**Product:** tracked humanoid building-kit robot

**Who needs it and why**
- An education supplier that tenders to schools every year needs a robot that pupils of 8 and over build, program and take apart again.
- Schools keep sets for years, so a lost piece must be replaceable singly.
- Volume: 20,000 a year.

**What it does**
- Drives on two tracks, turns on the spot and follows programmed distances.
- Shows moods as changing pictures on its face, readable from 2 m.
- Senses obstacles with one hand without contact, and with the other by touch, at 0.4 N or less and without moving the arm.
- Arms and head are posed by hand and stay put. The head turns at least 80° each way.

**Targets**
- At most 200 mm wide, 190 mm long and 310 mm high with arms hanging; at most 1.0 kg with cells.
- At least 0.1 m/s on a level floor, down to 1.2 V a cell.
- Climbs a 10° ramp; stays upright on a 20° tilt, arms in any pose.
- 9 V supply; 2 hours of lesson use.
- The head withstands a child's twist of 0.5 N m at the end of its turn, with no lead pulled taut.
- After falling on its side, it still has power.

**Must fit**
- The schools' construction sets: 8 mm grid and layers, 4.8 mm holes, cross axles 4.65 mm over arms 1.8 mm thick.
- AA cells up to 14.5 × 50.5 mm.
- Micro-B USB plugs with bodies up to 10.6 × 8.5 mm.

**Use and safety**
- Pupils build it without tools.
- A lead in the wrong port does no harm.
- One switch stops all motion.
- Cells are reached only with a tool, and no small part comes loose then.
- Dry classrooms. EN 71-1 and EN IEC 62115.

## Design

**Loads that set the sizes**

1. **Track force.** I take the full 1.0 kg, or 10 N. The ramp asks 10 × sin 10° = 1.7 N, or 0.9 N a track. Turning on the spot at a friction of 0.4, on a 112 mm ground run, asks 0.4 × 10 × 112 / 4 = 112 N mm. Over the 136 mm between tracks that is 0.8 N each. Together, 1.7 N at the sprocket's 19.4 mm radius is 0.033 N m.

2. **Stance.** The centre of mass is estimated 105 mm up, and arms held out move it about 5 mm forward and 6 mm up. A 20° tilt then needs 111 × tan 20° + 5 = 45 mm of ground run ahead of it. An 80 mm run gives 40 and tips; 112 mm gives about 56. The tracks are 38 mm wide, so the robot is 136 + 38 = 174 mm wide.

**Driving from a 16 mm gap**

3. **Rear wheel driven.** Going forward, the rear sprocket pulls the ground run directly. Driving the raised top wheel would drag the tight run round another idler. The motor module fills the 16 mm between leg and track frame. A 26.9 mm motor laid across wouldn't fit, so it lies along the track and a crown gear turns the drive through 90°. The case is 15.9 mm thick. The output hub takes an axle from either side, so one module serves both tracks.

4. **Gears.** Stages of 10:38, 10:36, 10:32 and 11:22 give 87.6:1. At 0.17 A the motor gives 0.009 × (0.17 − 0.04) × 87.6 × 0.72 = 0.074 N m, over twice what is asked. A worm would lock when a child pushes the robot, and its teeth would take the push; these gears turn back.
   - There is no slip clutch. The bridge limits current to 0.51 A, or 0.267 N m, which puts 0.267 / 0.00825 = 32 N on the last wheel's teeth.
   - The acetal cross axle then sees about 267 × 1.8 / 14.6 = 33 MPa in shear. That is little margin, so the processor also stops a stalled motor. Acetal yields in shear at about 37, and the cross's sharp inner corners add stress, so the axle must be proved at 0.267 N m before release, or the bridge's limit lowered.
   - A six-pole magnet and two Hall latches count turns for programmed distances.

5. **Chain of links.** Each track has 30 acetal links of 12 mm pitch. A rubber belt would grip better, but it needs tension, which would load axles that run in plain ABS holes, and one tear scraps it. A link's barrel must rise 3.4 mm to skip a sprocket horn, and the slack allows an estimated 0.9 mm. Rails under the links straddle the sprocket's ring with 0.4 mm a side and take the side load of steering.

**A body that pupils pin together**

6. **Two kinds of pin.** Connector pins are 4.76 mm where whole and 4.86 mm on their sprung halves, so a child can push them into 4.8 mm holes. These and the pivot pins are acetal, which lets the slotted ends spring.

7. **Legs and torso.** Each leg is a 3 × 13-hole plate with a 13-hole beam in front. Two pins a side, 8 mm apart, hold the controller. A push at the top tips the robot at 10 × 56 / 275 = 2 N. At the waist, 160 mm lower, that is 320 / (2 × 8) = 20 N a pin.

8. **Cells back to back.** Six AA cells in one row take 6 × 14.9 = 89 mm, and the legs stand 56 mm apart. The holder therefore has three on each side of a web and measures 29.6 × 57 × 45 mm. Ribs in the rear shell stop the rear cells after about 0.7 mm of sideways movement, so a fall can't throw them off their contacts.

**Poses that stay**

9. **Friction pivots.** A ratchet would hold only in steps. Five pivot pins have a tight land of 4.86 mm instead, in 4.8 mm holes. An outstretched arm asks 0.045 kg × 9.81 × 0.05 m = 0.022 N m, and a touch at most 0.26 N × 0.06 m = 0.016. Together that is 0.038. A 4.89 mm land would still hold about 0.06 N m after creep, but takes about 75 N to push in. With 0.06 mm of interference instead of 0.09, the shoulder takes about 50 N and should still hold 0.04 N m. That is little margin: with 0.01 mm less, a touch could move an outstretched arm. Steel tuned to 0.02 mm can lose more than that: 0.04 × 0.04 / 0.06 = 0.027 N m carries the arm, but not a touch as well. The shoulder pins' steel must therefore be tuned last, to the moulded holes. The upper arm's end holes have no cross hole, so a whole ring surrounds the land.

10. **Neck stop.** Without a stop, the eyes' leads would end the head's turn. A 5 mm stud, 8 mm behind the pivot, runs in a half-round groove and stops at 92° each way. A twist of 0.5 N m puts 0.5 / 0.008 = 63 N on it. Bending at its root is 63 × 2.2 / 12 = 12 MPa, against about 40 for ABS. On its two foot pins alone, 16 mm apart, the neck would put 31 N on each. On one side that force would pull the shoulder beam forward, off two connector pins that hold only 10 to 15 N each. A hook on the neck therefore reaches over the controller's rail and 4 mm down behind it. It bears 11 mm from the middle, and on the other side the foot pin presses its beam against the rail at 8 mm, so each takes 0.5 / 0.019 = 26 N. If 8 mm of the hook's width bears, and only at its tip, its 2.4 mm wall sees 26 × 5.2 / 7.7 = 18 MPa. The play of 0.15 mm lets the beam move about 0.1 mm, which leaves it on its pins.

**Face and hands**

11. **Eyes.** Two 8 × 8 LED matrices, 16 mm square, stand behind smoked panes. One small text display would be too fine to read across a classroom.

12. **Hands.** The infrared emitter and receiver sit in separate black wells, so that neither daylight in the white body nor the emitter itself reaches the receiver directly. The touch hand has a 0.15 N detector switch behind a sprung plunger with 2 mm of travel.

**Making 20,000 sets**

- Beams, panels, cases and shells: injection-moulded ABS. One mould serves every colour of a piece. Holes across the mould's pull need slides; the others lie along it.
- Links, pins, axles, gears and plunger: injection-moulded acetal, for sliding and springing.
- Eye panes and infrared lens: polycarbonate. Keypad: moulded silicone.
- Five kinds of circuit board, seven in all.
- Bought: motors, magnets, steel gear pins, screws, washers, inserts, switches, matrices, optics, display, jacks, plugs, grommets and cell holder. The plunger spring is coiled from spring steel wire.

**Leads**

- Six latching six-way jacks share one pin-out. Only the motor ports and motor leads use pins 1 and 6, so a wrong port does no harm.
- Motor leads, 3.4 mm, run down behind the calves. Hand leads, 2.8 mm, lie inside the arm panels. Eye leads hang in a loop behind the controller.
- Grommets or pinching cases relieve each lead.

**Assembly and service**

1. Factory: close the motor modules, eyes, hands and controller.
2. Pupil: pin the legs, join them to the controller and cross beams, then add calves and waist.
3. Stack each track frame outward from the leg, with module and wheels. Clip the links round and rock the last one flat into its gap.
4. Add shoulders and neck, then chest, arms and head. Lay the hand leads before closing the arms.
5. Plug in the leads, have an adult fit the cells with a screwdriver, and check both tracks' directions.
6. Single kit pieces pull off and are replaced. Motors, eyes, hands and controller are replaced as units.

**Check against the brief**

- Size: met, 174 × 164 × 275 mm within 200 × 190 × 310.
- Mass: 890 g estimated; to be weighed.
- Speed, with the motors drawing 0.17 A: 0.15 m/s at 9 V, met by calculation. At 1.2 V a cell it is 0.11 before losses in fuses, diode and bridge, which may take 0.4 V at most; to be added up and tested.
- Ramp and turning on the spot: torque met; grip to be tested. Hard acetal needs a friction of tan 10° = 0.18. If it slips, the links' holes must take rubber studs, which aren't in the model yet.
- Tilt: (56 − 5) / 111 gives about 25° with arms out; to be tested.
- 9 V: met, 6 × 1.5 V. Two hours: to be tested; the motors alone use 2 × 0.34 = 0.68 Ah, and fully lit eyes at least 2 × 0.4 × 5 / 9 = 0.44 more, as the converter has losses and the cells' voltage falls. The cells' capacity at that current has to be worked out.
- Programmed distances: counted at the motors; track slip to be tested.
- Moods at 2 m and contactless sensing: to be tested.
- Touch: about 0.26 N estimated; to be tested. That an outstretched arm stays still isn't shown: even with the full 0.06 mm of interference at the shoulder, an estimated 0.04 N m faces 0.038; to be tested after creep.
- Poses held: to be tested after creep.
- Head: 92° met, against 80°; slack in the leads to be tested. Twist of 0.5 N m: met by calculation for a single twist, with 12 MPa in the stud and 18 in the neck's hook. Their sharp roots need a radius against repeated ones; to be tested.
- Fall: to be tested.
- Construction sets: met, with an 8 mm grid, 4.8 mm holes and 4.65 × 1.8 mm axles. AA cells: met, at 14.9 mm pitch with sprung contacts in 54.3 mm of length.
- USB: met; the window is 11.2 mm wide at the plug's top edge.
- Build without tools: not yet met for the youngest. Only the cells need a tool, but the pivots are stiff. A shoulder takes about 50 N, which a younger pupil may still not manage alone; to be tested with pupils of 8. Its land can hardly be eased further, as the arm must hold 0.022 + 0.016 = 0.038 N m after creep. If they can't push it in, a shoulder whose friction is set after the pin is in has to be worked out; the model has none. Panels on two pegs take about 2 × 30 = 60 N, on or off, so taking apart is open too; if pupils can't, the pegs' ribs must be eased.
- Wrong port: met.
- Single stop switch: met on the level. It leaves the motors without a brake, so holding on the ramp is to be tested.
- Cell door: met, with two screws kept on the door by washers.
- Single replacement: met for kit pieces; the closed units are replaced whole.
- EN 71-1 and EN IEC 62115: to be tested.
- Programming: software to be written and tried with pupils.
- Years of use: wear of links, gears and motors to be tested.

Trade-offs I accept: no track tensioner, no gear clutch and no shoulder stops. Still open is pivot friction that falls to under half as the plastic creeps: if it then can't hold the arms, they need the adjustable shoulder.

design.py (build123d, millimetres) builds the pieces and their assembly, and ends with product, the parts list, where each made piece names the folder of its shop programs. Its other words: bodies: what moves as one, the first standing still; joins: how the copies of a body hold; joints: a tree, each at 0 in the pose drawn; stops: copies that meet at the end of a range; couples: gears, screws, belts and cables; followers: pushed along until they touch; rolls: how it runs on the floor; springs: their two ends; cables: drawn only; order: each copy with the way it comes from, and how far; show: about six seconds of the product at work; along: threaded on before the wire is fixed; yearly: how many are made in a year; spec: the ratings, loads, sizes and flows of such a product; drives: what moves each axis; tools: tool points with their payload. Part 1 of 4:

FILE: design.py
"""Tracked humanoid, built from a school kit of moulded beams, pins and panels.

The robot faces -y; its left side is +x. Every moulded piece is drawn with its mould opening along its own z.
"""
import math
from collections import defaultdict
from contextlib import contextmanager
from functools import cache

from build123d import *


# ---- The kit's system ----
PITCH = 8
BEAM = 7.9
HALF = BEAM / 2
BEAM_END_R = 3.75
HOLE = 4.8
RECESS_D, RECESS = 5.7, 0.6  # counterbore on a beam's main faces
SEAT_D, SEAT = 5.6, 0.55  # counterbore of all other pin holes
GRIP = BEAM - SEAT  # length of a pin boss whose far end is open
# A pin is loose where its tube is whole and bears with its sprung halves only: a layer takes 10 to 15 N. Its lips and collar hold it.
PIN_D, PIN_BODY, PIN_BORE = 4.86, 4.76, 3.1
PIN_LIP, PIN_COLLAR = 5.4, 5.5
# The five pivot pins have a tight land on each side of the collar; its friction holds the arms and the head where they are put.
# A larger land would be too stiff for a pupil to push in, and the forearm's eye has only a thin web beside the beam's end hole.
PIVOT_D, PIVOT_LAND = 4.86, 2.5  # as on all such kits, the steel for holes and pins is tuned to 0.02; that of the shoulders' pins is tuned last, to the moulded holes
# A peg bears on four narrow ribs only: it takes about 30 N, and leaves 4 MPa in the hole's wall.
PEG_D, PEG_BORE, PEG_RIB = 4.7, 2.6, 0.4
PEG_LAND, LAND = 2.9, 1.8  # the lengths over which a peg's ribs, and a cored hole, have no draft
AXLE_D, AXLE_ARM = 4.65, 1.8
AXLE_TIGHT, AXLE_PLAY = 0.03, 0.03  # a cross socket grips the tips of the axle's arms and clears their flanks, so that a child can slide it
BEND = math.degrees(math.atan2(4, 3))  # bent beams follow a 3-4-5 triangle
SIN, COS = 0.8, 0.6
WALL, SKIN = 1.5, 2.0  # of small cases, and of panels and drums
DRAFT = 1.0
FINE_DRAFT = 0.6
PRESS, SHAFT_PRESS = 0.09, 0.04  # between two mouldings, and on a steel shaft
CEMENT = 0.05  # play of the spigots that are bonded with solvent cement, which fuses ABS to ABS
LEAD_IN = 0.3

# ---- Tracks ----
LINK_PITCH, LINK_WIDTH, LINK_COUNT = 12, 38, 30
LINK_PLATE = (0.9, 2.7)  # underside and top of the tread plate, from the hinge line
TREAD = 3.6
BARREL_D, BARREL_W = 3.4, 8
LINK_PEG_D, CLIP_BORE = 2.0, 2.2
CLIP_MOUTH, CLIP_SLOT = (0.6, 1.0), (0.6, 2.3)  # from the hinge to the sprung and to the stiff jaw; width and top of the slot that frees the sprung jaw
CLIP_X = (4.2, 6.2)
GUIDE_DEEP = 2.1  # two rails under each link straddle the sprocket's ring, and take the side load of steering
HORN_ROOM = (2.4, 2.0)  # where a link's window and pocket begin, from its middle, and the pocket's roof
TEETH = 10
PITCH_R = LINK_PITCH / 2 / math.sin(math.pi / TEETH)
DRUM_D, DRUM_W, RING_D, RING_W = 29.6, 15.8, 33.6, 7.6
# A horn, along a seated link and outward from its hinge line. It stands as high as the barrel, which must rise 3.4 to pass it; the chain's slack allows 0.9.
HORN = [(1.6, -2.2), (5.4, -3), (6.2, 0), (4.15, 0), (3.85, 1.7), (2.9, 1.7), (2.7, 0.9)]
HORN_TIP_W, NOTCH_PLAY = 5, 0.15
AXLE_Z = round(PITCH_R + TREAD, 2)
TRACK_X = 68
WHEELS = {"drive": (64, AXLE_Z), "top": (24, AXLE_Z + 32), "front": (-48, AXLE_Z)}

X, Y, Z = Vector(1, 0, 0), Vector(0, 1, 0), Vector(0, 0, 1)


def facing(point, way):
    """A plane at a hole's mouth or a peg's root whose z points that way."""
    return Plane(origin=point, z_dir=way)


def turned(profile):
    """A solid of revolution about z from (radius, z) corners."""
    with BuildPart() as solid:
        with BuildSketch(Plane.XZ):
            Polygon(*profile, align=None)
        revolve(axis=Axis.Z)
    return solid.part


def post(x, y, root, tip, d, draft=FINE_DRAFT):
    """A round boss or core hole along z, d across at its tip and wider at its root."""
    wider = abs(tip - root) * math.tan(math.radians(draft))
    return Pos(x, y) * turned([(0, root), (d / 2 + wider, root), (d / 2, tip), (0, tip)])


def slab(x, y, root, tip, corner=0.0, draft=FINE_DRAFT):
    """A rib, pad or pocket along z that spans the ranges x and y at its root and narrows toward its tip."""
    with BuildPart() as solid:
        with BuildSketch(Plane(origin=(sum(x) / 2, sum(y) / 2, root), x_dir=X, z_dir=Z * math.copysign(1, tip - root))):
            wide, high = abs(x[1] - x[0]), abs(y[1] - y[0])
            RectangleRounded(wide, high, corner) if corner else Rectangle(wide, high)
        extrude(amount=abs(tip - root), taper=draft)
    return solid.part


def tapered(outline, way, depth, angle=FINE_DRAFT):
    """A sketch on the xy plane drawn out along way, with draft on all its sides."""
    prism = Solid.extrude(outline.face(), way * depth)
    sides = [face for face in prism.faces() if abs(face.normal_at().Z) < 0.5]
    return prism.draft(sides, Plane(origin=(0, 0, 0), z_dir=way), angle)


def bar(start, way, d, length):
    """A plain cylinder from start along way."""
    return Solid.make_cylinder(d / 2, length, facing(start, way))


@cache
def pin_hole(length=BEAM, seat_d=SEAT_D, seat=SEAT, far_seat=True):
    """A pin hole along +z from its mouth, counterbored for the pin's collar and lip."""
    r, big = HOLE / 2, seat_d / 2
    far = [(r, length - seat), (big, length - seat), (big, length + 0.1), (0, length + 0.1)] if far_seat else [(r, length), (0, length)]
    return turned([(0, -0.1), (big, -0.1), (big, seat), (r, seat), *far])


@cache
def main_hole(length=BEAM, drafted=False):
    """A pin hole along the mould's pull, centred on the origin. Where no other hole crosses it, it has draft."""
    r, big, h = HOLE / 2, RECESS_D / 2, length / 2
    mouth = r + 0.035 * drafted
    half = [(mouth, h - RECESS), (big - 0.05, h - RECESS), (big + 0.01, h + 0.1), (0, h + 0.1)]
    return turned([*[(x, -z) for x, z in half[::-1]], *[(r, 0)] * drafted, *half])


@cache
def pivot_hole():
    """A main hole for a pivot pin: it has a land without draft behind each counterbore, and draft from there to the middle."""
    r, inner = HOLE / 2, HALF - RECESS - LAND
    with BuildPart() as hole:
        add(main_hole())
        add(turned([(r - inner * math.tan(math.radians(FINE_DRAFT)), 0), (r, -inner), (HALF, 0), (r, inner)]), mode=Mode.SUBTRACT)
    return hole.part


@cache
def core_hole(far_seat=False):
    """A pin hole along +z that one core forms from its mouth: it has draft, and grips toward its far end."""
    return pin_hole(far_seat=far_seat) + post(0, 0, 0, BEAM - LAND, HOLE)


@cache
def peg(length, bore=PEG_BORE, more=0.0):
    """A hollow peg along +z. It has draft and a lead-in, and grips with the ribs at its root; they are larger by more for a hole with draft."""
    r, rib, draft = PEG_D / 2, (HOLE + PRESS + more) / 2, length * math.tan(math.radians(FINE_DRAFT))
    tip, mouth = r - draft, bore and bore / 2 + draft
    with BuildPart() as solid:
        with BuildSketch():
            with PolarLocations(r, 4):
                Rectangle(1, PEG_RIB)
        extrude(amount=length)
        add(turned([(0, 0), (rib, 0), (rib, PEG_LAND - 0.2), (r - 0.1, PEG_LAND + 0.4), (0, PEG_LAND + 0.4)]), mode=Mode.INTERSECT)
        add(turned([(bore / 2, 0), (r, 0), (tip, length - 0.4), (tip - 0.25, length), (mouth, length)]))
    return solid.part


def add_cored_peg(x, y, root, length, floor, more=0.0):
    """Adds a peg along z whose core hole runs on into its foot, down to floor; length has the sign of its direction."""
    add(facing((x, y, root), Z * length) * peg(abs(length), 0, more))
    add(post(x, y, root + length, floor, PEG_BORE - 0.3, DRAFT), mode=Mode.SUBTRACT)


@cache
def cross(d=AXLE_D, arm=AXLE_ARM):
    """The section of a cross axle or its socket, d across the tips of its arms."""
    with BuildSketch() as section:
        Rectangle(AXLE_D + 1, arm)
        Rectangle(arm, AXLE_D + 1)
        Circle(d / 2, mode=Mode.INTERSECT)
    return section.sketch


def cut_cross_socket(mouth, way, depth):
    """Cuts a cross socket from its mouth on the z axis; its draft makes it tight at that depth."""
    wider = 2 * depth * math.tan(math.radians(FINE_DRAFT))
    add(Pos(0, 0, mouth) * tapered(cross(AXLE_D - AXLE_TIGHT + wider, AXLE_ARM + AXLE_PLAY + wider), way, depth), mode=Mode.SUBTRACT)


# ======================================================================================================================
# Beams, plates, pins and axles
# ======================================================================================================================
def beam_arms(first, second=0, angle=0):
    """Each arm of a beam as (start, direction, holes). The first runs along x; the second leaves its last hole."""
    arms = [(Vector(0, 0, 0), X, first)]
    if second:
        arms.append((X * PITCH * (first - 1), X.rotate(Axis.Z, angle), second))
    return arms


def beam_cells(arms):
    """Centres of the main holes."""
    return [start + way * PITCH * k for n, (start, way, holes) in enumerate(arms) for k in range(bool(n), holes)]


END_HOLES = {2: (0, 1), 3: (2,), 4: (3,), 5: (4,), 7: (0, 6), 9: (0, 8), 11: (0, 10)}  # by a straight beam's length, the cells with a hole in the end instead of across
PIVOT_EYES = {8: (0, 7)}  # the upper arm's end cells have no hole across: a pivot pin's tight land needs a whole ring round it


def pivot_eyes(arms):
    """Centres of a straight beam's main holes that take a pivot pin in a whole ring."""
    return [X * PITCH * k for k in PIVOT_EYES.get(arms[0][2], ())] if len(arms) == 1 else []


def beam_side_holes(arms):
    """The holes across a beam's first arm as (centre, direction), and those along x: into a straight beam's ends, or across an L's foot."""
    cells, straight = arms[0][2], len(arms) == 1
    open_ends = END_HOLES.get(cells, ()) if straight else ()
    across = [(X * PITCH * k, Y) for k in range(cells - (not straight)) if k not in open_ends and X * PITCH * k not in pivot_eyes(arms)]
    ends = [(X * PITCH * k, X if k else -X) for k in open_ends]
    if not straight and abs(arms[1][1].dot(X)) < 0.1:
        start, way, holes = arms[1]
        ends = [(start + way * PITCH * k, X) for k in range(1, holes)]
    return across, ends


def lip_windows(arms):
    """Where a straight beam has the slots behind its end holes."""
    return [X * x for x in sorted({centre.X - way.X * PITCH / 2 for centre, way in beam_side_holes(arms)[1]})] if len(arms) == 1 else []


@cache
def waist_pocket():
    """The three-cornered pockets between two holes, a pair on each face."""
    with BuildPart() as pocket:
        for way in (Z, -Z):
            with BuildSketch(Plane(origin=way * HALF, x_dir=X, z_dir=-way)):
                with PolarLocations(0, 2):
                    Polygon((0, 0.7), (1.2, 2.85), (-1.2, 2.85), align=None)
            extrude(amount=RECESS, taper=3)
    return pocket.part


def perforate(cells, crossed, gaps, eyes=()):
    """Cuts the main holes, and the pockets between them on both faces."""
    add([Location(cell) * (pivot_hole() if cell in eyes else main_hole(drafted=cell not in crossed)) for cell in cells], mode=Mode.SUBTRACT)
    if gaps:
        add([solid for middle, way in gaps for solid in (Plane(origin=middle, x_dir=way, z_dir=Z) * waist_pocket()).solids()], mode=Mode.SUBTRACT)


@cache
def make_beam(first, second=0, angle=0):
    """A straight, bent or L beam."""
    arms = beam_arms(first, second, angle)
    across, ends = beam_side_holes(arms)
    with BuildPart() as beam:
        with BuildSketch() as outline:
            start, way, holes = arms[-1]
            tip, across_tip = start + way * (PITCH * (holes - 1) + HALF), Z.cross(way) * HALF
            knee = Vector(-math.tan(math.radians(angle / 2)), 1) * HALF
            knees = [[start - knee], [start + knee]] if second else [[], []]
            ends_at = [Vector(-HALF, -HALF), tip - across_tip, tip + across_tip, Vector(-HALF, HALF)]
            Polygon(ends_at[0], *knees[0], *ends_at[1:3], *knees[1], ends_at[3], align=None)
            fillet([corner for corner in outline.vertices() if Vector(corner) in ends_at + knees[0]], BEAM_END_R)
        add([tapered(outline.sketch, way, HALF) for way in (Z, -Z)])
        windows = lip_windows(arms)
        gaps = [(start + way * PITCH * (k + 0.5), way) for start, way, holes in arms for k in range(holes - 1)]
        perforate(beam_cells(arms), [centre for centre, _ in across + ends], [gap for gap in gaps if gap[0] not in windows], pivot_eyes(arms))
        side_hole = pin_hole(BEAM + 0.1, far_seat=False) if angle == 90 else pin_hole()
        end_hole = pin_hole() if second else pin_hole(GRIP + 0.3, far_seat=False)
        add([facing(centre - way * HALF, way) * side_hole for centre, way in across]
            + [facing(centre + way * HALF, -way) * end_hole for centre, way in ends], mode=Mode.SUBTRACT)
        if windows:
            with Locations(*windows):
                add(lip_window(), mode=Mode.SUBTRACT)
    return beam.part


@cache
def lip_window(length=SEAT_D, opened=True):
    """The slot behind an end hole into which a pin's lip springs; on both faces it opens into the counterbores beside it."""
    with BuildPart() as window:
        for way in (Z, -Z):
            with BuildSketch(Plane(origin=way * HALF, x_dir=X, z_dir=-way)):
                Rectangle(1.3, length)
            extrude(amount=HALF, taper=FINE_DRAFT)
            if opened:
                add(slab((-2.4, 2.4), (-1.6, 1.6), way.Z * HALF, way.Z * (HALF - RECESS), draft=3))
    return window.part


LEG_COLUMNS, LEG_ROWS = 3, 13
LEG_EDGE_ROWS = (3, 5, 6)  # rows with a pin hole in both edges


@cache
def make_leg_plate():
    """A perforated plate; its rows run along x from the origin, its columns lie either side of it."""
    cells = [Vector(PITCH * row, PITCH * (column - 1), 0) for row in range(LEG_ROWS) for column in range(LEG_COLUMNS)]
    crossed = [Vector(PITCH * row, PITCH * side, 0) for row in LEG_EDGE_ROWS for side in (-1, 1)]
    windows = [cell - Y * cell.Y / 2 for cell in crossed]
    with BuildPart() as plate:
        with BuildSketch():
            with Locations((PITCH * (LEG_ROWS - 1) / 2, 0)):
                RectangleRounded(PITCH * (LEG_ROWS - 1) + BEAM, PITCH * (LEG_COLUMNS - 1) + BEAM, BEAM_END_R)
        extrude(amount=HALF, both=True, taper=FINE_DRAFT)
        perforate(cells, crossed, [(cell + X * PITCH / 2, X) for cell in cells[:-LEG_COLUMNS]])
        add([facing(cell + Y * HALF * cell.Y / PITCH, -Y * cell.Y) * pin_hole(GRIP + 0.3, far_seat=False) for cell in crossed], mode=Mode.SUBTRACT)
        add([Location(window, (0, 0, 90)) * lip_window(11, opened=False) for window in windows], mode=Mode.SUBTRACT)
        seams = [(PITCH * (row + 0.5), side * PITCH / 2) for row in range(LEG_ROWS - 1) for side in (1, -1) if not {row, row + 1} & set(LEG_EDGE_ROWS)]
        add([Location((*seam, 0), (0, 0, 90)) * lip_window(4.4, opened=False) for seam in seams], mode=Mode.SUBTRACT)
    return plate.part


STRIP_HOLES, STRIP_THICK = 4, 3.9


@cache
def make_thin_beam():
    """A beam of half thickness."""
    cells = [X * PITCH * k for k in range(STRIP_HOLES)]
    with BuildPart() as strip:
        with BuildSketch():
            with Locations(cells[-1] / 2):
                SlotCenterToCenter(cells[-1].X, BEAM)
        extrude(amount=STRIP_THICK / 2, both=True, taper=DRAFT)
        add([Location(cell) * main_hole(STRIP_THICK) for cell in cells], mode=Mode.SUBTRACT)
    return strip.part


CORNER_HOLES, CORNER_BACK = 4, 7.2  # in each arm; from the row along x to the outer edge


@cache
def make_corner_plate():
    """A square-cornered L of half thickness; its arms run along x and y from the origin. Four of them make a side of the head."""
    end = PITCH * (CORNER_HOLES - 1) + HALF
    with BuildPart() as plate:
        with BuildSketch() as outline:
            Polygon((-HALF, -CORNER_BACK), (end, -CORNER_BACK), (end, HALF), (HALF, HALF), (HALF, end), (-HALF, end), align=None)
            fillet(outline.vertices(), 0.6)
        add([tapered(outline.sketch, way, STRIP_THICK / 2, DRAFT) for way in (Z, -Z)])
        chamfer(plate.edges().group_by(Axis.Z)[0] + plate.edges().group_by(Axis.Z)[-1], 0.2)
        add([Location(cell) * main_hole(STRIP_THICK) for cell in [Vector()] + [way * PITCH * k for way in (X, Y) for k in range(1, CORNER_HOLES)]], mode=Mode.SUBTRACT)
    return plate.part


SHIN_EYE, SHIN_SLOPE = Vector(-1.5, 14), 34  # the guard's eye from the front axle, and its slope
BRACKET_HOLES = [X * PITCH * k for k in range(3)] + [SHIN_EYE - Y.rotate(Axis.Z, SHIN_SLOPE) * PITCH, SHIN_EYE]


@cache
def make_shin_bracket():
    """A corner plate with one row of holes along x, and two for the shin guard's peg and pin."""
    with BuildPart() as bracket:
        with BuildSketch() as outline:
            Polygon(BRACKET_HOLES[0], *BRACKET_HOLES[2:], align=None)
            offset(amount=HALF)
        add([tapered(outline.sketch, way, HALF) for way in (Z, -Z)])
        perforate(BRACKET_HOLES, [], [])
        add([post(9, 5.4, way * HALF, way * 0.8, 2.4) for way in (1, -1)], mode=Mode.SUBTRACT)
    return bracket.part


PIN_SLOT, PIN_SLOT_LENGTH, PIN_ROOT = 2, 6.9, 1.8  # the slots, and how far from their roots the halves begin to bear
PIN_WINDOW = (1.1, 7.5)  # the slot in a long pin's middle layer


@cache
def make_pin(layers, pivot=False):
    """A slotted pin along x through 2 or 3 layers. Its collar is at the origin, its short end at -x."""
    tips = (-(PITCH - 0.05), PITCH * (layers - 1) - 0.05)
    (low, high), r, body, bore = tips, PIN_D / 2, PIN_BODY / 2, PIN_BORE / 2
    slot = -low - PIVOT_LAND if pivot else PIN_SLOT_LENGTH
    window = layers == 3 and not pivot
    end = [(0, bore), (0, body - 0.03), (0.3, PIN_LIP / 2 + 0.05), (SEAT, r), (slot - PIN_ROOT, r), (slot - PIN_ROOT + 0.3, body)]  # the lip is ramped both ways, so that a pull frees the pin
    band = lambda start, stop, radius: [(stop + 0.3, body), (stop, radius), (start, radius), (start - 0.3, body)]
    middle = band(-PIVOT_LAND, PIVOT_LAND, PIVOT_D / 2) if pivot else band(PIN_WINDOW[0] + PIN_ROOT, PIN_WINDOW[1] - PIN_ROOT, r) if window else []
    with BuildPart() as pin:
        with BuildSketch():
            Polygon(*[(high - back, y) for back, y in end], *middle, *[(low + back, y) for back, y in end[::-1]], align=None)
        revolve(axis=Axis.X)
        with BuildSketch(Plane.YZ):  # the lips are crescents: with the slot shut, they pass the hole
            SlotOverall(PIN_LIP, PIVOT_D + 0.06)
        extrude(amount=2 * PITCH, both=True, mode=Mode.INTERSECT)
        with BuildSketch(Plane.YZ):
            Circle(PIN_COLLAR / 2)
            Circle(bore, mode=Mode.SUBTRACT)
        extrude(amount=SEAT, both=True)
        with BuildSketch():
            with Locations(*[(tip, 0) for tip in tips]):
                SlotOverall(2 * slot, PIN_SLOT)
            if window:
                with Locations((sum(PIN_WINDOW) / 2, 0)):
                    SlotOverall(PIN_WINDOW[1] - PIN_WINDOW[0], PIN_SLOT)
        extrude(amount=PITCH, both=True, mode=Mode.SUBTRACT)
    return pin.part


FORK_YOKE, FORK_HALF, FORK_GAP = (0.3, 2.8), 7.95, 4.05  # the yoke along x; half the width over the eyes, and between them


def fork_gap():
    return facing((20, 0, 0), -X) * slab((-FORK_GAP - 0.2, FORK_GAP + 0.2), (-9, 9), 0, 20 - FORK_YOKE[1])


@cache
def make_fork_pin():
    """A pin along -x that ends in a fork with two eyes about z."""
    with BuildPart() as pin:
        with BuildSketch() as outline:
            with Locations((PITCH, 0)):
                Circle(BUSH_D / 2)
                Rectangle(PITCH - FORK_YOKE[0], BUSH_D, align=(Align.MAX, Align.CENTER))
        add([tapered(outline.sketch, way, FORK_HALF) for way in (Z, -Z)])
        add(make_pin(2) & slab((-PITCH, SEAT), (-4, 4), -4, 4, draft=0))
        add([bar((SEAT, 0, 0), -X, PIN_BORE, 1), fork_gap(), Pos(PITCH) * main_hole(2 * FORK_HALF, drafted=True)], mode=Mode.SUBTRACT)
    return pin.part


@cache
def make_axle(length):
    """A cross axle along x from the origin, with tapered ends."""
    r = AXLE_D / 2
    with BuildPart() as axle:
        extrude(Plane.YZ * cross(), length)
        with BuildSketch():
            Polygon((0, 0), (length, 0), (length, r - 0.5), (length - 0.8, r + 0.3), (0.8, r + 0.3), (0, r - 0.5), align=None)
        revolve(axis=Axis.X, mode=Mode.INTERSECT)
    return axle.part


BUSH_D, BUSH_L = 7.4, 3.9


@cache
def make_bush():
    """A grooved half bush along z that grips a cross axle."""
    r, h = BUSH_D / 2, BUSH_L / 2
    with BuildPart() as bush:
        add(turned([(0, -h), (r, -h), (r, -h + 1), (r - 0.6, -0.3), (r - 0.6, 0.3), (r, h - 1), (r, h), (0, h)]))
        for way in (Z, -Z):
            cut_cross_socket(-way.Z * h, way, h)
    return bush.part


@cache
def make_finger_ring():
    """Half a module of finger: a ring for a pin."""
    with BuildPart() as ring:
        Cylinder(BUSH_D / 2, BUSH_L)
        chamfer(ring.edges().filter_by(GeomType.CIRCLE), 0.3)
        with Locations((0, 0, -BUSH_L / 2)):
            add(pin_hole(BUSH_L), mode=Mode.SUBTRACT)
    return ring.part


# ======================================================================================================================
# Track
# ======================================================================================================================
def clip_core(start, length):
    """The clips' bore with the slot above it, along x."""
    wide, top = CLIP_SLOT
    with BuildPart() as core:
        with BuildSketch(Plane.YZ.offset(start)):
            with Locations((-LINK_PITCH / 2, 0)):
                Circle(CLIP_BORE / 2)
            with Locations((-LINK_PITCH / 2 - 0.05, top / 2)):
                SlotOverall(top, wide, rotation=90)
        extrude(amount=length)
    return core.part


@cache
def make_track_link():
    """x across the track, y along it, z outward. The barrel with its pegs is at +y, the two clips at -y."""
    hinge, (under, top) = LINK_PITCH / 2, LINK_PLATE
    edge, notch, (room, roof), flank = hinge - 0.3, hinge - 2.7, HORN_ROOM, hinge - BARREL_D / 2
    with BuildPart() as link:
        with BuildSketch(Plane.XY.offset(under)) as plate:
            RectangleRounded(LINK_WIDTH, 2 * edge, 0.6)
            with Locations((0, -hinge)):  # the window that the next barrel and a horn enter
                Rectangle(2 * CLIP_X[0], 2 * (hinge - room), mode=Mode.SUBTRACT)
            with Locations((0, hinge)):
                Rectangle(BARREL_W, 2 * (hinge - room), mode=Mode.SUBTRACT)
            with Locations((-5.3, hinge), (5.3, hinge)):  # room for the next link's clips
                Rectangle(2.6, 2 * (hinge - notch), mode=Mode.SUBTRACT)
        extrude(amount=top - under)
        with BuildSketch(Plane.XY.offset(top)):  # tread ribs, and a collar round each hole
            with GridLocations(0, 4.2, 1, 3):
                Rectangle(LINK_WIDTH, 1.5)
            with GridLocations(2 * PITCH, 0, 2, 1):
                Circle(3.4)
            add(plate.sketch_local, mode=Mode.INTERSECT)
        extrude(amount=TREAD - top)
        with BuildSketch(Plane.YZ):  # barrel, on a tongue that arches over the other horn
            with Locations((hinge, 0)):
                Circle(BARREL_D / 2)
            Polygon((0, under), (room, under), (room, roof), (flank, roof), (flank, 0), (hinge + 1.5, 0.5), (hinge + 0.9, top), (hinge - 1, TREAD), (0, TREAD), align=None)
        extrude(amount=BARREL_W / 2, both=True)
        with Locations(Location((0, hinge, 0), (0, 90, 0))):
            Cylinder(LINK_PEG_D / 2, 2 * CLIP_X[1])
        with BuildSketch(Plane.YZ.offset(CLIP_X[0])) as clip:
            with Locations((-hinge, 0)):
                Circle(2.1)
            Polygon((-hinge - 1.9, 0.5), (-hinge + 2, -0.4), (-hinge + 2.6, under), (-hinge + 2.6, TREAD), (-hinge - 1.1, TREAD), align=None)
            Polygon((-hinge + 1.4, -1.3), (-hinge + 2.2, -GUIDE_DEEP), (notch - 0.7, -GUIDE_DEEP), (notch, -0.9), (notch, under), (-hinge + 1.4, under), align=None)  # guide rail
            with Locations((-hinge, 0)):
                Circle(CLIP_BORE / 2, mode=Mode.SUBTRACT)
                sprung, stiff = CLIP_MOUTH
                Polygon((-sprung, 0), (-sprung, -1.2), (-sprung - 0.6, -2.2), (stiff + 0.4, -2.2), (stiff, -1.2), (stiff, 0), align=None, mode=Mode.SUBTRACT)
        clips = extrude(clip.sketch, CLIP_X[1] - CLIP_X[0], dir=X, mode=Mode.PRIVATE)
        add([clips, mirror(clips, Plane.YZ, mode=Mode.PRIVATE)])
        add(clip_core(-LINK_WIDTH, 2 * LINK_WIDTH), mode=Mode.SUBTRACT)
        with GridLocations(2 * PITCH, 0, 2, 1):
            Cylinder(HOLE / 2, 10, mode=Mode.SUBTRACT)
    return link.part


@cache
def make_sprocket():
    """A drum about z with a ring of horned notches for the links' barrels; one notch lies on +x."""
    inner, chord, tip = DRUM_D / 2 - SKIN, PITCH_R * math.cos(math.pi / TEETH), PITCH_R + 1.3
    with BuildPart() as wheel:
        with BuildSketch(mode=Mode.PRIVATE) as ring:
            Circle(RING_D / 2)
            with PolarLocations(chord, TEETH, start_angle=180 / TEETH):
                for side in (1, -1):
                    Polygon(*[(out, along * side) for along, out in HORN][::-side], align=None)
            with PolarLocations(PITCH_R, TEETH):
                Circle(BARREL_D / 2 + NOTCH_PLAY, mode=Mode.SUBTRACT)
        add([tapered(ring.sketch, way, RING_W / 2) for way in (Z, -Z)])
        taper = [(0, RING_W / 2 + 1), (DRUM_D / 2, RING_W / 2 + 1), (tip, HORN_TIP_W / 2)]  # the horns find their way between the links' rails
        add(turned([*[(r, -z) for r, z in taper], *taper[::-1]]), mode=Mode.INTERSECT)
        with BuildSketch():
            Circle(DRUM_D / 2)
        extrude(amount=DRUM_W / 2, both=True, taper=FINE_DRAFT)
        for way in (1, -1):
            with BuildSketch(facing((0, 0, way * DRUM_W / 2), -Z * way)):
                Circle(inner - 0.1)
            extrude(amount=(DRUM_W - SKIN) / 2, taper=FINE_DRAFT, mode=Mode.SUBTRACT)
        with BuildSketch():
            Circle(HALF)
        extrude(amount=HALF, both=True, taper=FINE_DRAFT)
        with PolarLocations(PITCH, 4):
            Cylinder(HOLE / 2, DRUM_W, mode=Mode.SUBTRACT)
        for way in (Z, -Z):
            cut_cross_socket(-way.Z * HALF, way, HALF)
    return wheel.part


def chain_point(run):
    """The point (y, z) that lies so far along the chain's pitch line, and the wheel that it is on, if any."""
    names = list(WHEELS)
    centres = [Vector(*WHEELS[name]) for name in names]
    while True:
        for k, name in enumerate(names):
            before, here, after = centres[k - 1], centres[k], centres[(k + 1) % 3]
            come, go = (here - before).normalized(), (after - here).normalized()
            outward = Vector(come.Y, -come.X)
            if run <= (here - before).length:
                return before + outward * PITCH_R + come * run, None
            run -= (here - before).length
            wrap = math.radians(come.get_angle(go)) * PITCH_R
            if run <= wrap:
                return here + outward.rotate(Axis.Z, math.degrees(run / PITCH_R)) * PITCH_R, name
            run -= wrap


def halve(too_small, low, high):
    """The value between low and high at which too_small stops being true."""
    for _ in range(24):
        low, high = ((low + high) / 2, high) if too_small((low + high) / 2) else (low, (low + high) / 2)
    return low


CHAIN_START = 4.3  # the first hinge lies so far behind the front wheel


@cache
def chain_hinges():
    """The hinges of the closed chain; the play in the clips takes up what the wheels' spacing asks."""
    def walk(step):
        runs = [CHAIN_START]
        for _ in range(LINK_COUNT):
            last = chain_point(runs[-1])[0]
            runs.append(halve(lambda run: (chain_point(run)[0] - last).length < step, runs[-1] + step, runs[-1] + step + 0.5))
        return runs

    centres = [Vector(*centre) for centre in WHEELS.values()]
    around = sum((a - b).length for a, b in zip(centres, centres[1:] + centres[:1])) + 2 * math.pi * PITCH_R
    step = halve(lambda step: walk(step)[-1] - CHAIN_START < around, LINK_PITCH, LINK_PITCH + 0.2)
    return [chain_point(run) for run in walk(step)[:-1]]


# ======================================================================================================================
# Panels
# ======================================================================================================================
PANEL_LENGTH, PANEL_TOP, PANEL_FLAT, PANEL_R = 39.9, 11.95, 3, 18
PANEL_EYE, PANEL_NOTCH = (16, 12), 11.5  # eyes: across the panel, and where they begin along it
WAIST_EYE, ARM_EYE = 0, 3.9  # their height
PANEL_RELIEF = (-0.4, 15)
PANEL_SEAMS, SEAM_DEPTH = ((6.5, 1.7), (16.5, -1.7)), 0.2
SHORT_PEG = 3.75  # two of them share one hole
UNDER = PITCH - HALF  # underside of a piece that sits on a beam


def panel_section(inset):
    """The filled section of a curved panel, so far inside its skin."""
    top, side, radius = PANEL_TOP - inset, inset - HALF, PANEL_R - inset
    foot = PANEL_FLAT + math.sqrt(radius ** 2 - (PANEL_R - PANEL_TOP - inset / 4) ** 2)
    with BuildSketch(Plane.XZ) as section:
        with BuildLine():
            Polyline((side, PITCH), (side - 0.06, UNDER), (side - 0.06, -inset / 4), (foot, -inset / 4))
            RadiusArc((foot, -inset / 4), (PANEL_FLAT, top), -radius)
            Line((PANEL_FLAT, top), (0, top))
            RadiusArc((0, top), (side, PITCH), side)
        make_face()
    return section.sketch


def along_panel(section, length):
    return Solid.extrude(Pos(0, -length / 2) * section.face(), Y * length)


def fine_lines(lines, width=0.4):
    """Upright blades for engraved seams. Each runs along y at its x, and jogs aside near both ends."""
    with BuildPart() as blades:
        with BuildSketch(Plane.XY.offset(-1)):
            for middle, jog in lines:
                path = [(middle + jog, -21), (middle + jog, -17), (middle, -13), (middle, 13), (middle + jog, 17), (middle + jog, 21)]
                Polygon(*[(x + width / 2, y) for x, y in path], *[(x - width / 2, y) for x, y in path[::-1]], align=None)
        extrude(amount=20)
    return blades.part


@cache
def make_curved_panel(eye_level=None, relieved=False):
    """A 3 by 5 curved panel: its rail runs along y over the origin, its skin falls to z = 0 at +x, where it may have an eye at each end."""
    half = PANEL_LENGTH / 2
    with BuildPart() as panel:
        add(along_panel(panel_section(0), PANEL_LENGTH))
        add([along_panel(panel_section(SKIN), 50), slab((-6, 0), (-25, 25), -1, UNDER, draft=0)], mode=Mode.SUBTRACT)
        add(fine_lines(PANEL_SEAMS) - along_panel(panel_section(SEAM_DEPTH), 50), mode=Mode.SUBTRACT)
        add(slab((-HALF - 0.1, GRIP - HALF + 0.05), (-12, 12), PANEL_TOP, UNDER))
        with Locations((0, 0, UNDER)):
            add(core_hole(far_seat=True), mode=Mode.SUBTRACT)
        add([facing((-HALF, y, PITCH), X) * pin_hole(BEAM, far_seat=False) for y in (-PITCH, PITCH)], mode=Mode.SUBTRACT)
        add([facing((0, y, UNDER), -Z) * peg(SHORT_PEG) for y in (-PITCH, PITCH)])
        if relieved:  # on the calves, to let the cell holder pass
            add([slab((-5, PANEL_RELIEF[0]), (side * PANEL_RELIEF[1], side * 25), -1, 13, draft=0) for side in (1, -1)], mode=Mode.SUBTRACT)
        if eye_level is not None:
            across, start = PANEL_EYE
            for side in (1, -1):
                with BuildSketch(Plane.XZ.offset(-side * start)) as eye:
                    with Locations((across, eye_level)):
                        Circle(HALF - 0.2)
                    Polygon((across - 3.7, eye_level - 0.5), (across + 3, eye_level - 0.5), (across, 5.5), (across - 3.9, 8.5), align=None)
                    if eye_level:
                        Polygon((across + 1, 0.1), (across + 3.85, 0.1), (across + 3.7, eye_level + 0.5), (across + 1, eye_level + 0.5), align=None)
                add(extrude(eye.sketch, PITCH, dir=Y * side, mode=Mode.PRIVATE) & slab((5, 25), (side * (start + 0.05), side * (half - 0.05)), PANEL_TOP, -5, draft=DRAFT))
                add(facing((across, side * half, eye_level), -Y * side) * pin_hole(BEAM + 0.1, far_seat=False), mode=Mode.SUBTRACT)
        else:
            add([slab((16, 22), (y - 1, y + 1), -1, 2.4, draft=2) for y in (-PANEL_NOTCH, PANEL_NOTCH)], mode=Mode.SUBTRACT)
    return panel.part


FAIRING_ROWS = [(0, 23.5, 14.2), (15, 23.5, 14.2), (42, 18.6, 13.9)]  # along, height at the seam, depth at the hem
FAIRING_EYE, FAIRING_PEG = (12, 20), (12, 4)


def quarter_shell(rows, inset, hand, past=0.0, middle=0.0):
    """A solid along x through whole ellipses (x, reach in y, reach in z) about y = middle, so far inside them."""
    with BuildPart() as solid:
        for k, (x, high, deep) in enumerate(rows):
            with BuildSketch(Plane.YZ.offset(x + past * ((k == len(rows) - 1) - (k == 0)))):
                with Locations((middle * hand, 0)):
                    Ellipse(high - inset - middle, deep - inset)
        loft(ruled=True)
    return solid.part


def fairing_body(inset, hand):
    return quarter_shell(FAIRING_ROWS, inset, hand, past=bool(inset), middle=1)


def outline_prism(corners, hand, low, high):
    """An upright prism on corners (x, y), with y turned round for the other hand."""
    with BuildPart() as prism:
        with BuildSketch(Plane.XY.offset(low)):
            Polygon(*[(x, y * hand) for x, y in corners][::hand], align=None)
        extrude(amount=high - low, dir=Z, taper=DRAFT)
    return prism.part


@cache
def make_fairing(hand):
    """A tapering quarter shell along x. Two of opposite hand meet at z = 0; hand says on which side of y it lies."""
    (eye_x, eye_y), (peg_x, peg_y) = FAIRING_EYE, FAIRING_PEG
    inside = fairing_body(SKIN / 2, hand)
    with BuildPart() as fairing:
        add(fairing_body(0, hand))
        add(fairing_body(SKIN, hand), mode=Mode.SUBTRACT)
        add(outline_prism([(0.1, 0), (40.6, 0), (38.6, 8), (33.6, 26), (0.1, 26)], hand, 0.05, 16), mode=Mode.INTERSECT)
        add(slab((-2, 20), (-2 * hand, 3.6 * hand), 16, 13.6), mode=Mode.SUBTRACT)
        add(post(peg_x, peg_y * hand, 15, UNDER, 6.6) & inside)
        add(bar((33, 0.4 * hand, 12.6), Y * hand, 5.6, 6) & inside)
        add_cored_peg(peg_x, peg_y * hand, UNDER, -SHORT_PEG, 12.2)
        add([post(eye_x, eye_y * hand, 0.05, BEAM + 0.05, 7.7), post(eye_x, eye_y * hand, 0.05, 14, 7.7) & inside])
        add(post(eye_x, eye_y * hand, 14, BEAM + 0.05, 6.2), mode=Mode.SUBTRACT)
        with Locations((eye_x, eye_y * hand, 0.05 + HALF)):
            add(main_hole(drafted=True), mode=Mode.SUBTRACT)
    return fairing.part


# The shin guard, from its scalloped eye: x runs up the shin, y to its upper edge, z away from the track.
TUBE_R, TUBE_Z, SHIN_WALL, SHIN_CREST = 3.9, 4, 1.8, (-18, 16)  # the skin leaves the tubular eyes at a tangent, and is highest at its lower edge
SHIN_TIP, SHIN_STEP, SHIN_END = -28, 5.4, 50.8
SHIN_HEMS = [(SHIN_TIP - 2, 1.6, 6), (SHIN_STEP, TUBE_R, TUBE_R)]  # below the step: along, the hem's place and the radius that turns into it
SHIN_POINT = [(-22.6, 6), (-23.4, -8), (SHIN_TIP, SHIN_CREST[0] + 0.2)]  # the hollow lower end
SHIN_RAIL, SHIN_NOTCHES = (24, 32, 40), (6, 45)
SHIN_LOW_ROW, SHIN_LOW_Z, SHIN_TIP_EYE = -2 * PITCH, 11.6, -13
SHIN_SEAMS = ((-2.6, -1.7), (-11.2, 1.7))  # across the guard, and the jog at their ends


def sided(shape, hand):
    """The shape, or for the other hand its mirror image."""
    return shape if hand > 0 else shape.mirror(Plane.XZ)


def shell_section(plane, crest, hem, radius, inset=0.0, back=0.0):
    """The filled section of a panel whose flat arc falls from its crest and turns into its hem at TUBE_Z, so far inside its skin; back carries the crest on."""
    (edge, top), small = crest, Vector(hem - radius, TUBE_Z)
    large_r = ((small.X - edge) ** 2 + (top - TUBE_Z) ** 2 - radius ** 2) / (2 * (top - TUBE_Z - radius))
    turn = small + (small - Vector(edge, top - large_r)).normalized() * (radius - inset)
    with BuildSketch(plane) as section:
        with BuildLine():
            Polyline((hem - inset, TUBE_Z), (hem - inset + (0.1 if inset > 1 else -0.1), -1), (edge - back, -1), *[(edge - back, top - inset)] * bool(back), (edge, top - inset))
            RadiusArc((edge, top - inset), turn, large_r - inset)
            RadiusArc(turn, (hem - inset, TUBE_Z), radius - inset)
        make_face()
    return section.sketch


@cache
def shin_body(inset, past=0.0):
    """The filled guard, so far inside its skin, and carried on past its ends and its lower edge."""
    rows = [(SHIN_HEMS[0][0] - past, *SHIN_HEMS[0][1:]), *SHIN_HEMS, (SHIN_END + past, *SHIN_HEMS[-1][1:])][not past:]
    with BuildPart() as body:
        loft([shell_section(Plane.YZ.offset(x), SHIN_CREST, hem, radius, inset, past) for x, hem, radius in rows], ruled=True)
    return body.part


def shin_notch(x):
    """The slot behind a tubular eye, into which a pin's lip springs."""
    return slab((x - 1.1, x + 1.1), (-HALF - 1, 12), -0.2, TUBE_Z + HOLE / 2 + 0.3, draft=4)


@cache
def make_shin_guard(hand):
    """A long shell. Along its upper edge stand a scalloped eye, two tubular eyes and a rail; under its lower edge a second rail, and an eye at the tip."""
    inside, hollow, (edge, top) = shin_body(SHIN_WALL / 2, 1), shin_body(SHIN_WALL, 1), SHIN_CREST
    (first, middle, last), low = SHIN_RAIL, SHIN_LOW_ROW
    with BuildPart() as guard:
        add(shin_body(0))
        seams = Location((middle - 1, 0, 0), (0, 0, -90)) * fine_lines([(-y, -jog) for y, jog in SHIN_SEAMS])
        add([hollow, seams - shin_body(SEAM_DEPTH, 1), slab((SHIN_STEP, 60), (-HALF, 8), -2, TUBE_Z), slab((-40, 60), (-30, 8), -2, 0.05)], mode=Mode.SUBTRACT)
        with BuildSketch(Plane.XY.offset(TUBE_Z)):
            with BuildLine():
                ThreePointArc(*SHIN_POINT)
                Polyline(SHIN_POINT[-1], (SHIN_TIP, edge - 2), (SHIN_TIP - 6, edge - 2), (SHIN_TIP - 6, SHIN_POINT[0][1]), SHIN_POINT[0])
            make_face()
        extrude(amount=top, both=True, taper=-DRAFT, mode=Mode.SUBTRACT)
        # The upper edge
        add([bar((SHIN_NOTCHES[0], 0, TUBE_Z), X, 2 * TUBE_R, SHIN_END - SHIN_NOTCHES[0]), slab((SHIN_NOTCHES[0], SHIN_END), (-TUBE_R - 0.2, 2.5), top, TUBE_Z) & inside])
        add(slab((first - HALF, SHIN_NOTCHES[1]), (-TUBE_R - 0.05, TUBE_R + 0.25), TUBE_Z + 0.6, 0.05))
        add([shin_notch(x) for x in SHIN_NOTCHES], mode=Mode.SUBTRACT)
        add(facing((SHIN_END, 0, TUBE_Z), -X) * pin_hole(SHIN_END - SHIN_NOTCHES[1], far_seat=False), mode=Mode.SUBTRACT)
        add([bar((SHIN_NOTCHES[0], 0, TUBE_Z), X, HOLE, first - HALF - SHIN_NOTCHES[0]),  # the lower tube is open underneath
             slab((SHIN_NOTCHES[0], first - HALF + 0.1), (-HOLE / 2 - 0.1, HOLE / 2 + 0.1), -1, TUBE_Z + 0.3)], mode=Mode.SUBTRACT)
        add([Pos(last, 0, 0.05) * pin_hole(0.6, far_seat=False), post(last, 0, 0, 12, HOLE - 0.1) & shin_body(SHIN_WALL - 0.3, 1)], mode=Mode.SUBTRACT)
        for x in (first, middle):
            add_cored_peg(x, 0, 0.05, -SHORT_PEG, 6.1)
        add([slab((x + 3.3, x + 4.7), (-2.6, 1.9), 0, 5.5) for x in (first, middle)], mode=Mode.SUBTRACT)
        # The scalloped eye, and the peg that clocks the guard in its bracket
        add([post(0, 0, TUBE_Z, end, BEAM + 0.1) for end in (0.05, BEAM + 0.05)])
        add([turned([(0, TUBE_Z - 0.2), (HALF, TUBE_Z - 0.2), (5.2, 6.4), (5.4, top), (0, top)]) & inside, post(0, -PITCH, top, 0.05, 6.4) & inside, slab((-2.4, 2.4), (-6, -3), top, 0.05) & inside])
        add([post(0, 0, top, BEAM + 0.05, BEAM + 0.4, 1.5), Pos(0, 0, TUBE_Z) * main_hole(drafted=True)], mode=Mode.SUBTRACT)
        add_cored_peg(0, -PITCH, 0.05, -SHORT_PEG, 11)
        # The lower edge
        under = inside + slab((-40, 60), (edge - 4, edge + 0.5), 0, top - 0.3, draft=0)
        add(slab((first - HALF, last + HALF), (low - HALF, low + HALF), top, top - BEAM) & under)
        add((bar((SHIN_TIP_EYE, low - HALF, SHIN_LOW_Z), Y, 7.6, BEAM) + slab((SHIN_TIP_EYE - 4, SHIN_TIP_EYE + 4), (low - 5, low + 5), top, SHIN_LOW_Z, draft=DRAFT))
            & slab((SHIN_TIP_EYE - 6, SHIN_TIP_EYE + 6), (low - HALF + 0.01, low + HALF - 0.01), top, 7) & under)
        add([facing((x, low - HALF, SHIN_LOW_Z), Y) * pin_hole(far_seat=False) for x in (SHIN_TIP_EYE, first, last)], mode=Mode.SUBTRACT)
        add(Pos(middle, low, top - HALF) * main_hole(drafted=True), mode=Mode.SUBTRACT)
    return sided(guard.part, hand)


# The torso's side panels, from the level of their lower scallop: x runs up, y forward, z away from the controller.
FLANK_HIGH, FLANK_CREST, FLANK_BACK, FLANK_R = 7.85, -6, -20.9, 25  # flat from its back to its crest, it curves from there to the chest
FLANK_PLAN = [(-19.95, -22), (67.95, -22), (67.95, -6.6), (54.4, 11.5), (-17.7, 11.5), (-19.95, 8.5)]  # its corners follow the hip and chest beams
FLANK_PEGS, FLANK_PEG, FLANK_NOTCH = (-2 * PITCH, 6 * PITCH), 6, 32
SCALLOP_D, SCALLOP_FLOOR = 9.4, 4
BOSS_SCALLOP = (0, 7, SCALLOP_FLOOR)
SCALLOPS = [BOSS_SCALLOP, (3 * PITCH, 3.6, 0)]  # their centres on their floors


@cache
def flank_body(inset):
    """The filled side panel, so far inside its skin, and longer than it."""
    top, back, radius = FLANK_HIGH - inset, FLANK_BACK + inset, FLANK_R - inset
    foot = FLANK_CREST + math.sqrt(radius ** 2 - (radius - top - 1) ** 2)
    with BuildPart() as body:
        with BuildSketch(Plane.YZ.offset(3 * PITCH)):
            with BuildLine():
                Polyline((back, FLANK_HIGH - HALF), (back - 0.1, -1), (foot, -1))
                RadiusArc((foot, -1), (FLANK_CREST, top), -radius)
                Line((FLANK_CREST, top), (FLANK_BACK + HALF, top))
                RadiusArc((FLANK_BACK + HALF, top), (back, FLANK_HIGH - HALF), inset - HALF)
            make_face()
        extrude(amount=8 * PITCH, both=True)
    return body.part

def scallop(x, y, floor, wider=0.0):
    """The hollow round a pin boss, or one so much wider and deeper; it is open toward the chest."""
    with BuildPart() as hollow:
        with BuildSketch(Plane.XY.offset(max(floor - wider, 0))):
            with Locations((x, y + PITCH)):
                SlotCenterToCenter(2 * PITCH, SCALLOP_D + 2 * wider, rotation=90)
        extrude(amount=FLANK_HIGH + 1, taper=-DRAFT)
    return hollow.part


def flank_notch():
    return slab((FLANK_NOTCH - 1.2, FLANK_NOTCH + 1.2), (FLANK_BACK - 3, FLANK_BACK + 4.6), FLANK_HIGH + 0.1, FLANK_HIGH - 2.6, draft=5)


@cache
def make_side_panel(hand):
    """A rounded shell over the controller's side. One scallop lets the blue cross beam through; in the other stands a pin boss."""
    inside = flank_body(SKIN / 2)
    with BuildPart() as panel:
        add(flank_body(0))
        add(flank_body(SKIN), mode=Mode.SUBTRACT)
        add([scallop(*spot, WALL) & inside for spot in SCALLOPS] + [post(x, 0, FLANK_HIGH, 0, 6.4) & inside for x in FLANK_PEGS])
        add(outline_prism(FLANK_PLAN, 1, 0, FLANK_HIGH + 1), mode=Mode.INTERSECT)
        add([*[scallop(*spot) for spot in SCALLOPS], flank_notch()], mode=Mode.SUBTRACT)
        add([post(*BOSS_SCALLOP[:2], SCALLOP_FLOOR - 1, end, 7.6) for end in (0, SCALLOP_FLOOR + 0.5)])
        add(Pos(*BOSS_SCALLOP[:2], (SCALLOP_FLOOR + 0.5) / 2) * main_hole(SCALLOP_FLOOR + 0.5), mode=Mode.SUBTRACT)
        for x in FLANK_PEGS:
            add_cored_peg(x, 0, 0, -FLANK_PEG, FLANK_HIGH - SKIN - 1)
    return sided(panel.part, hand)


STRIP = 24  # the chest's three strips
CHEST_SKIN, CHEST_STAND = 2.4, 3.05  # thickness; from the face to the beam behind it
CHEST_FLAT, CHEST_DEPTH, CHEST_KNEE_R = 32, 24.4, 6
ANGLED_PEGS, SQUARE_PEGS, LONG_PEG, CHEST_PEG = (12, 20), (0, -8), 7, 7.7


def chest_profile(inset, start=0.05, depth=CHEST_DEPTH):
    """The filled side view (y, z) of an angled chest panel, so far inside its face."""
    knee = CHEST_FLAT - inset * math.tan(math.radians(BEND / 2))
    with BuildSketch(Plane.YZ) as profile:
        Polygon((start, -inset), (start, -depth), (knee + (depth - inset) * COS / SIN, -depth), (knee, -inset), align=None)
        fillet(profile.vertices().group_by(Axis.Y)[-1].sort_by(Axis.X)[-1], CHEST_KNEE_R - inset)
    return profile.sketch


def add_chest_pegs(places):
    """Hollow pegs on short feet behind a chest panel."""
    add([post(0, y, -CHEST_SKIN + 0.1, -CHEST_STAND, 6.4) for y in places])
    for y in places:
        add_cored_peg(0, y, -CHEST_STAND, -CHEST_PEG, 0.4 - CHEST_SKIN)


@cache
def make_angled_panel():
    """A chest strip whose face lies on z = 0 from y = 0 and then folds back."""
    with BuildPart() as panel:
        extrude(chest_profile(0), STRIP, both=True)
        extrude(chest_profile(CHEST_SKIN, -1, CHEST_DEPTH + 1), STRIP + 1, both=True, mode=Mode.SUBTRACT)
        add(slab((0.03 - STRIP / 2, STRIP / 2 - 0.03), (-5, 60), 1, -CHEST_DEPTH - 1), mode=Mode.INTERSECT)
        add_chest_pegs(ANGLED_PEGS)
    return panel.part


@cache
def make_square_panel():
    with BuildPart() as panel:
        with BuildSketch(Plane.XY.offset(-CHEST_SKIN)):
            Rectangle(STRIP - 0.1, STRIP - 0.1)
        extrude(amount=CHEST_SKIN, taper=DRAFT)
        chamfer(panel.edges().group_by(Axis.Z)[-1], 0.2)
        add_chest_pegs(SQUARE_PEGS)
    return panel.part


# ======================================================================================================================
# Shoulders, neck and head
# ======================================================================================================================
SHOULDER_Z, ELBOW_Z, ARM_X = 205, 149, 50
SHOULDER_HOLES, NECK_PIN_X = (16, 24, 32), 8
SHOULDER_NOSE = (40, ARM_X + HALF)
SHOULDER_BORE = 2 * PITCH - SEAT  # the long end of the pivot pin, which stiffens the nose
SHOULDER_LID = (12.2, 36, 14)


@cache
def make_shoulder_beam():
    """x runs out from the neck, y is up. A lid closes the shoulder's top; the arm turns on a pin in the round nose."""
    lid_from, lid_to, lid_half = SHOULDER_LID
    start, end = SHOULDER_NOSE
    with BuildPart() as beam:
        with BuildSketch():
            with Locations((NECK_PIN_X - HALF, 0)):
                Rectangle(start - NECK_PIN_X + HALF, BEAM, align=(Align.MIN, Align.CENTER))
        extrude(amount=HALF, both=True, taper=FINE_DRAFT)
        add([slab((lid_from, lid_to), (UNDER, UNDER + 2), 0, way * lid_half) for way in (1, -1)])
        add([slab((lid_from, lid_to), (HALF - 0.5, UNDER + 0.5), 0, way * (HALF - 0.1)) for way in (1, -1)])
        add(bar((start - 1, 0, 0), X, BUSH_D, end - start + 1))
        perforate([X * x for x in SHOULDER_HOLES], [], [])
        add(facing((NECK_PIN_X, -HALF, 0), Y) * pin_hole(), mode=Mode.SUBTRACT)
        add(facing((end, 0, 0), -X) * pin_hole(SHOULDER_BORE, far_seat=False), mode=Mode.SUBTRACT)
        add(Pos(end - SHOULDER_BORE - 0.55) * lip_window(opened=False), mode=Mode.SUBTRACT)
    return beam.part


NECK_W, NECK_DEEP, NECK_HIGH = 23.9, 15.9, 11.9
NECK_LAND = 3  # the hole grips the pivot's land down to this depth, and has draft only below it
NECK_Z = SHOULDER_Z + UNDER
NECK_WALL = 1.2
NECK_HOOK, HOOK_PLAY = (22, 2.4, 4), 0.15  # width, thickness and reach down behind the controller's rail, which holds the neck when the head is twisted against its stop
STOP_D, STOP_HIGH, STOP_PLAY = 5, 2.5, 0.3  # a stud under the head, one hole behind the pivot, stops the head before the eyes' leads are taut
GROOVE_W, GROOVE_DEEP = STOP_D + 2 * STOP_PLAY, STOP_HIGH + STOP_PLAY  # the stud's way in the neck's top
NECK_TURN = 90 + round(math.degrees(STOP_PLAY / PITCH))  # each way, until the stud meets the front of a side hole


def neck_room(inset, ceiling):
    with BuildPart() as room:
        add(slab((inset - NECK_W / 2, NECK_W / 2 - inset), (inset - NECK_DEEP / 2, NECK_DEEP / 2 - inset), 0, ceiling, 0.9))
        fillet(room.edges().group_by(Axis.Z)[-1], 0.7)
    return room.part


@cache
def make_neck_block():
    """A hollow block on z = 0: two pin holes from below, the head's pivot from above. A groove for the head's stop runs round the back, from one side hole to the other; below it, a hook reaches behind the controller's rail."""
    ceiling = NECK_HIGH - 2.3
    (hook_w, thick, deep), behind, rear = NECK_HOOK, BOX_PARTING_Y + HOOK_PLAY, (NECK_DEEP - NECK_WALL) / 2
    with BuildPart() as neck:
        add(slab((-NECK_W / 2, NECK_W / 2), (-NECK_DEEP / 2, NECK_DEEP / 2), 0, NECK_HIGH, 0.6))
        add(neck_room(NECK_WALL, ceiling), mode=Mode.SUBTRACT)
        add(slab(((NECK_WALL - NECK_W) / 2, (NECK_W - NECK_WALL) / 2), (0, (NECK_DEEP - NECK_WALL) / 2), NECK_HIGH, NECK_HIGH - GROOVE_DEEP - NECK_WALL))  # the groove's floor
        add([post(x, 0, ceiling + 0.1, 0, 7.6) for x in (-NECK_PIN_X, NECK_PIN_X)] + [post(0, 0, ceiling + 0.1, NECK_HIGH - GRIP, 7.2)])
        add(slab((-NECK_PIN_X, NECK_PIN_X), (-2.6, 2.6), ceiling + 0.1, NECK_HIGH - GRIP))
        add(slab((-hook_w / 2, hook_w / 2), (rear, behind + thick), 0, thick))
        add(slab((-hook_w / 2, hook_w / 2), (behind, behind + thick), 0, -deep))
        add([slab((x - 0.6, x + 0.6), (3.3, rear), ceiling + 0.1, 0) for x in (-NECK_PIN_X, NECK_PIN_X)])  # ribs that carry the hook's pull to the pin bosses
        add([Pos(x) * core_hole() for x in (-NECK_PIN_X, NECK_PIN_X)], mode=Mode.SUBTRACT)
        add([post(x, 0, NECK_HIGH, GRIP, SEAT_D) for x in (-NECK_PIN_X, NECK_PIN_X)], mode=Mode.SUBTRACT)
        add(facing((0, 0, NECK_HIGH), -Z) * pin_hole(far_seat=False) + post(0, 0, NECK_HIGH - BEAM, NECK_HIGH - NECK_LAND, HOLE), mode=Mode.SUBTRACT)
        with BuildSketch(Plane.XZ):
            with Locations((PITCH, NECK_HIGH)):
                Trapezoid(GROOVE_W, GROOVE_DEEP, 90 - DRAFT, rotation=180, align=(Align.CENTER, Align.MIN))
        revolve(axis=Axis.Z, revolution_arc=180, mode=Mode.SUBTRACT)
        add(slab((-PITCH, PITCH), (PITCH - NECK_WALL, NECK_DEEP), NECK_HIGH, NECK_HIGH - GROOVE_DEEP, draft=DRAFT), mode=Mode.SUBTRACT)  # blunts the groove's mouth in the rear wall
    return neck.part


@cache
def make_neck_beam():
    """The beam that turns on the neck. In place of its second hole it has the stop's hollow stud, on both faces, so that it goes in either way up."""
    tip = HALF + STOP_HIGH
    with BuildPart() as beam:
        add([make_beam(4), bar((PITCH, 0, -HALF), Z, RECESS_D + 0.2, BEAM)])
        add([post(PITCH, 0, way * HALF, way * tip, STOP_D) for way in (1, -1)])
        chamfer(beam.edges().group_by(Axis.Z)[0] + beam.edges().group_by(Axis.Z)[-1], LEAD_IN)
        add([post(PITCH, 0, way * tip, 0, PEG_BORE - 0.3, DRAFT) for way in (1, -1)], mode=Mode.SUBTRACT)
        add(facing((PITCH, -HALF, 0), Y) * pin_hole(), mode=Mode.SUBTRACT)
    return beam.part


HEAD_Z, FACE_Y = 245, -12  # the face's middle, and the back of its shell
FACE_W, FACE_H, FACE_CORNER, FACE_DEEP, FACE_ROUND = 72, 48, 20, 11, 7.2
BEZEL_W, BEZEL_H, BEZEL_CORNER = 57, 33, 8
WINDOW_W, WINDOW_H, WINDOW_LEVEL = 46.4, 22.6, 8.6
EYE, EYE_DEEP = 23.9, 16.5
STUD_D, STUD_L, FLANGE = 2.6, 1.85, 1.8
BAND_HALF, CHIN_W, BROW_SUNK = 4, 12, 1
STUD_X, STUD_Y = 31.6, 19.4
CORNER_STUDS = [(STUD_X, 7.5), (20, STUD_Y)]
HEAD_FLOOR = -2.5 * PITCH  # the row of blue beams under the head, from the face's middle
CHIN_STUDS = [(side * (PITCH - CHIN_W / 2), HEAD_FLOOR) for side in (1, -1)]


@cache
def stud():
    """A stud along -z that pushes into the bezel's flange and, like a peg, grips with four ribs."""
    r, rib = STUD_D / 2 - 0.05, (STUD_D + PRESS) / 2
    with BuildPart() as solid:
        with BuildSketch():
            Circle(r)
            with PolarLocations(r, 4):
                Rectangle(1, PEG_RIB)
        extrude(amount=-STUD_L)
        add(turned([(0, 0), (0, -STUD_L), (r - 0.25, -STUD_L), (rib, LEAD_IN - STUD_L), (rib, 0)]), mode=Mode.INTERSECT)
    return solid.part


@cache
def face_body(inset):
    """The rounded front of the head, so far inside its skin; z points forward."""
    with BuildPart() as body:
        with BuildSketch(Plane.XY.offset(-inset)):
            RectangleRounded(FACE_W - 2 * inset, FACE_H - 2 * inset, FACE_CORNER - inset)
        extrude(amount=FACE_DEEP, taper=DRAFT)
        fillet(body.edges().group_by(Axis.Z)[-1], FACE_ROUND - inset)
    return body.part


def face_segment(x, y, studs, sunk=0.0, pad=None):
    """The part of the face's rim that lies between those ranges, with its studs. One that is sunk below the others stands on the bezel's flange."""
    with BuildPart() as segment:
        add(face_body(sunk))
        add(face_body(sunk + WALL), mode=Mode.SUBTRACT)
        add(slab((-BEZEL_W / 2 - 0.05, BEZEL_W / 2 + 0.05), (-BEZEL_H / 2 - 0.05, BEZEL_H / 2 + 0.05), FACE_DEEP + 1, 0, BEZEL_CORNER, 0), mode=Mode.SUBTRACT)
        add(slab(x, y, FLANGE * bool(sunk), FACE_DEEP + 1), mode=Mode.INTERSECT)
        add([foot & face_body(sunk + WALL / 2) for foot in ([pad] if pad else [post(*spot, FACE_DEEP, STUD_L, STUD_D + 0.7) for spot in studs])])
        add([Pos(*spot, STUD_L) * stud() for spot in studs])
    return segment.part


@cache
def make_face_corner(hand):
    return face_segment((CHIN_W * hand, 40 * hand), (BAND_HALF, 30), [(x * hand, y) for x, y in CORNER_STUDS])
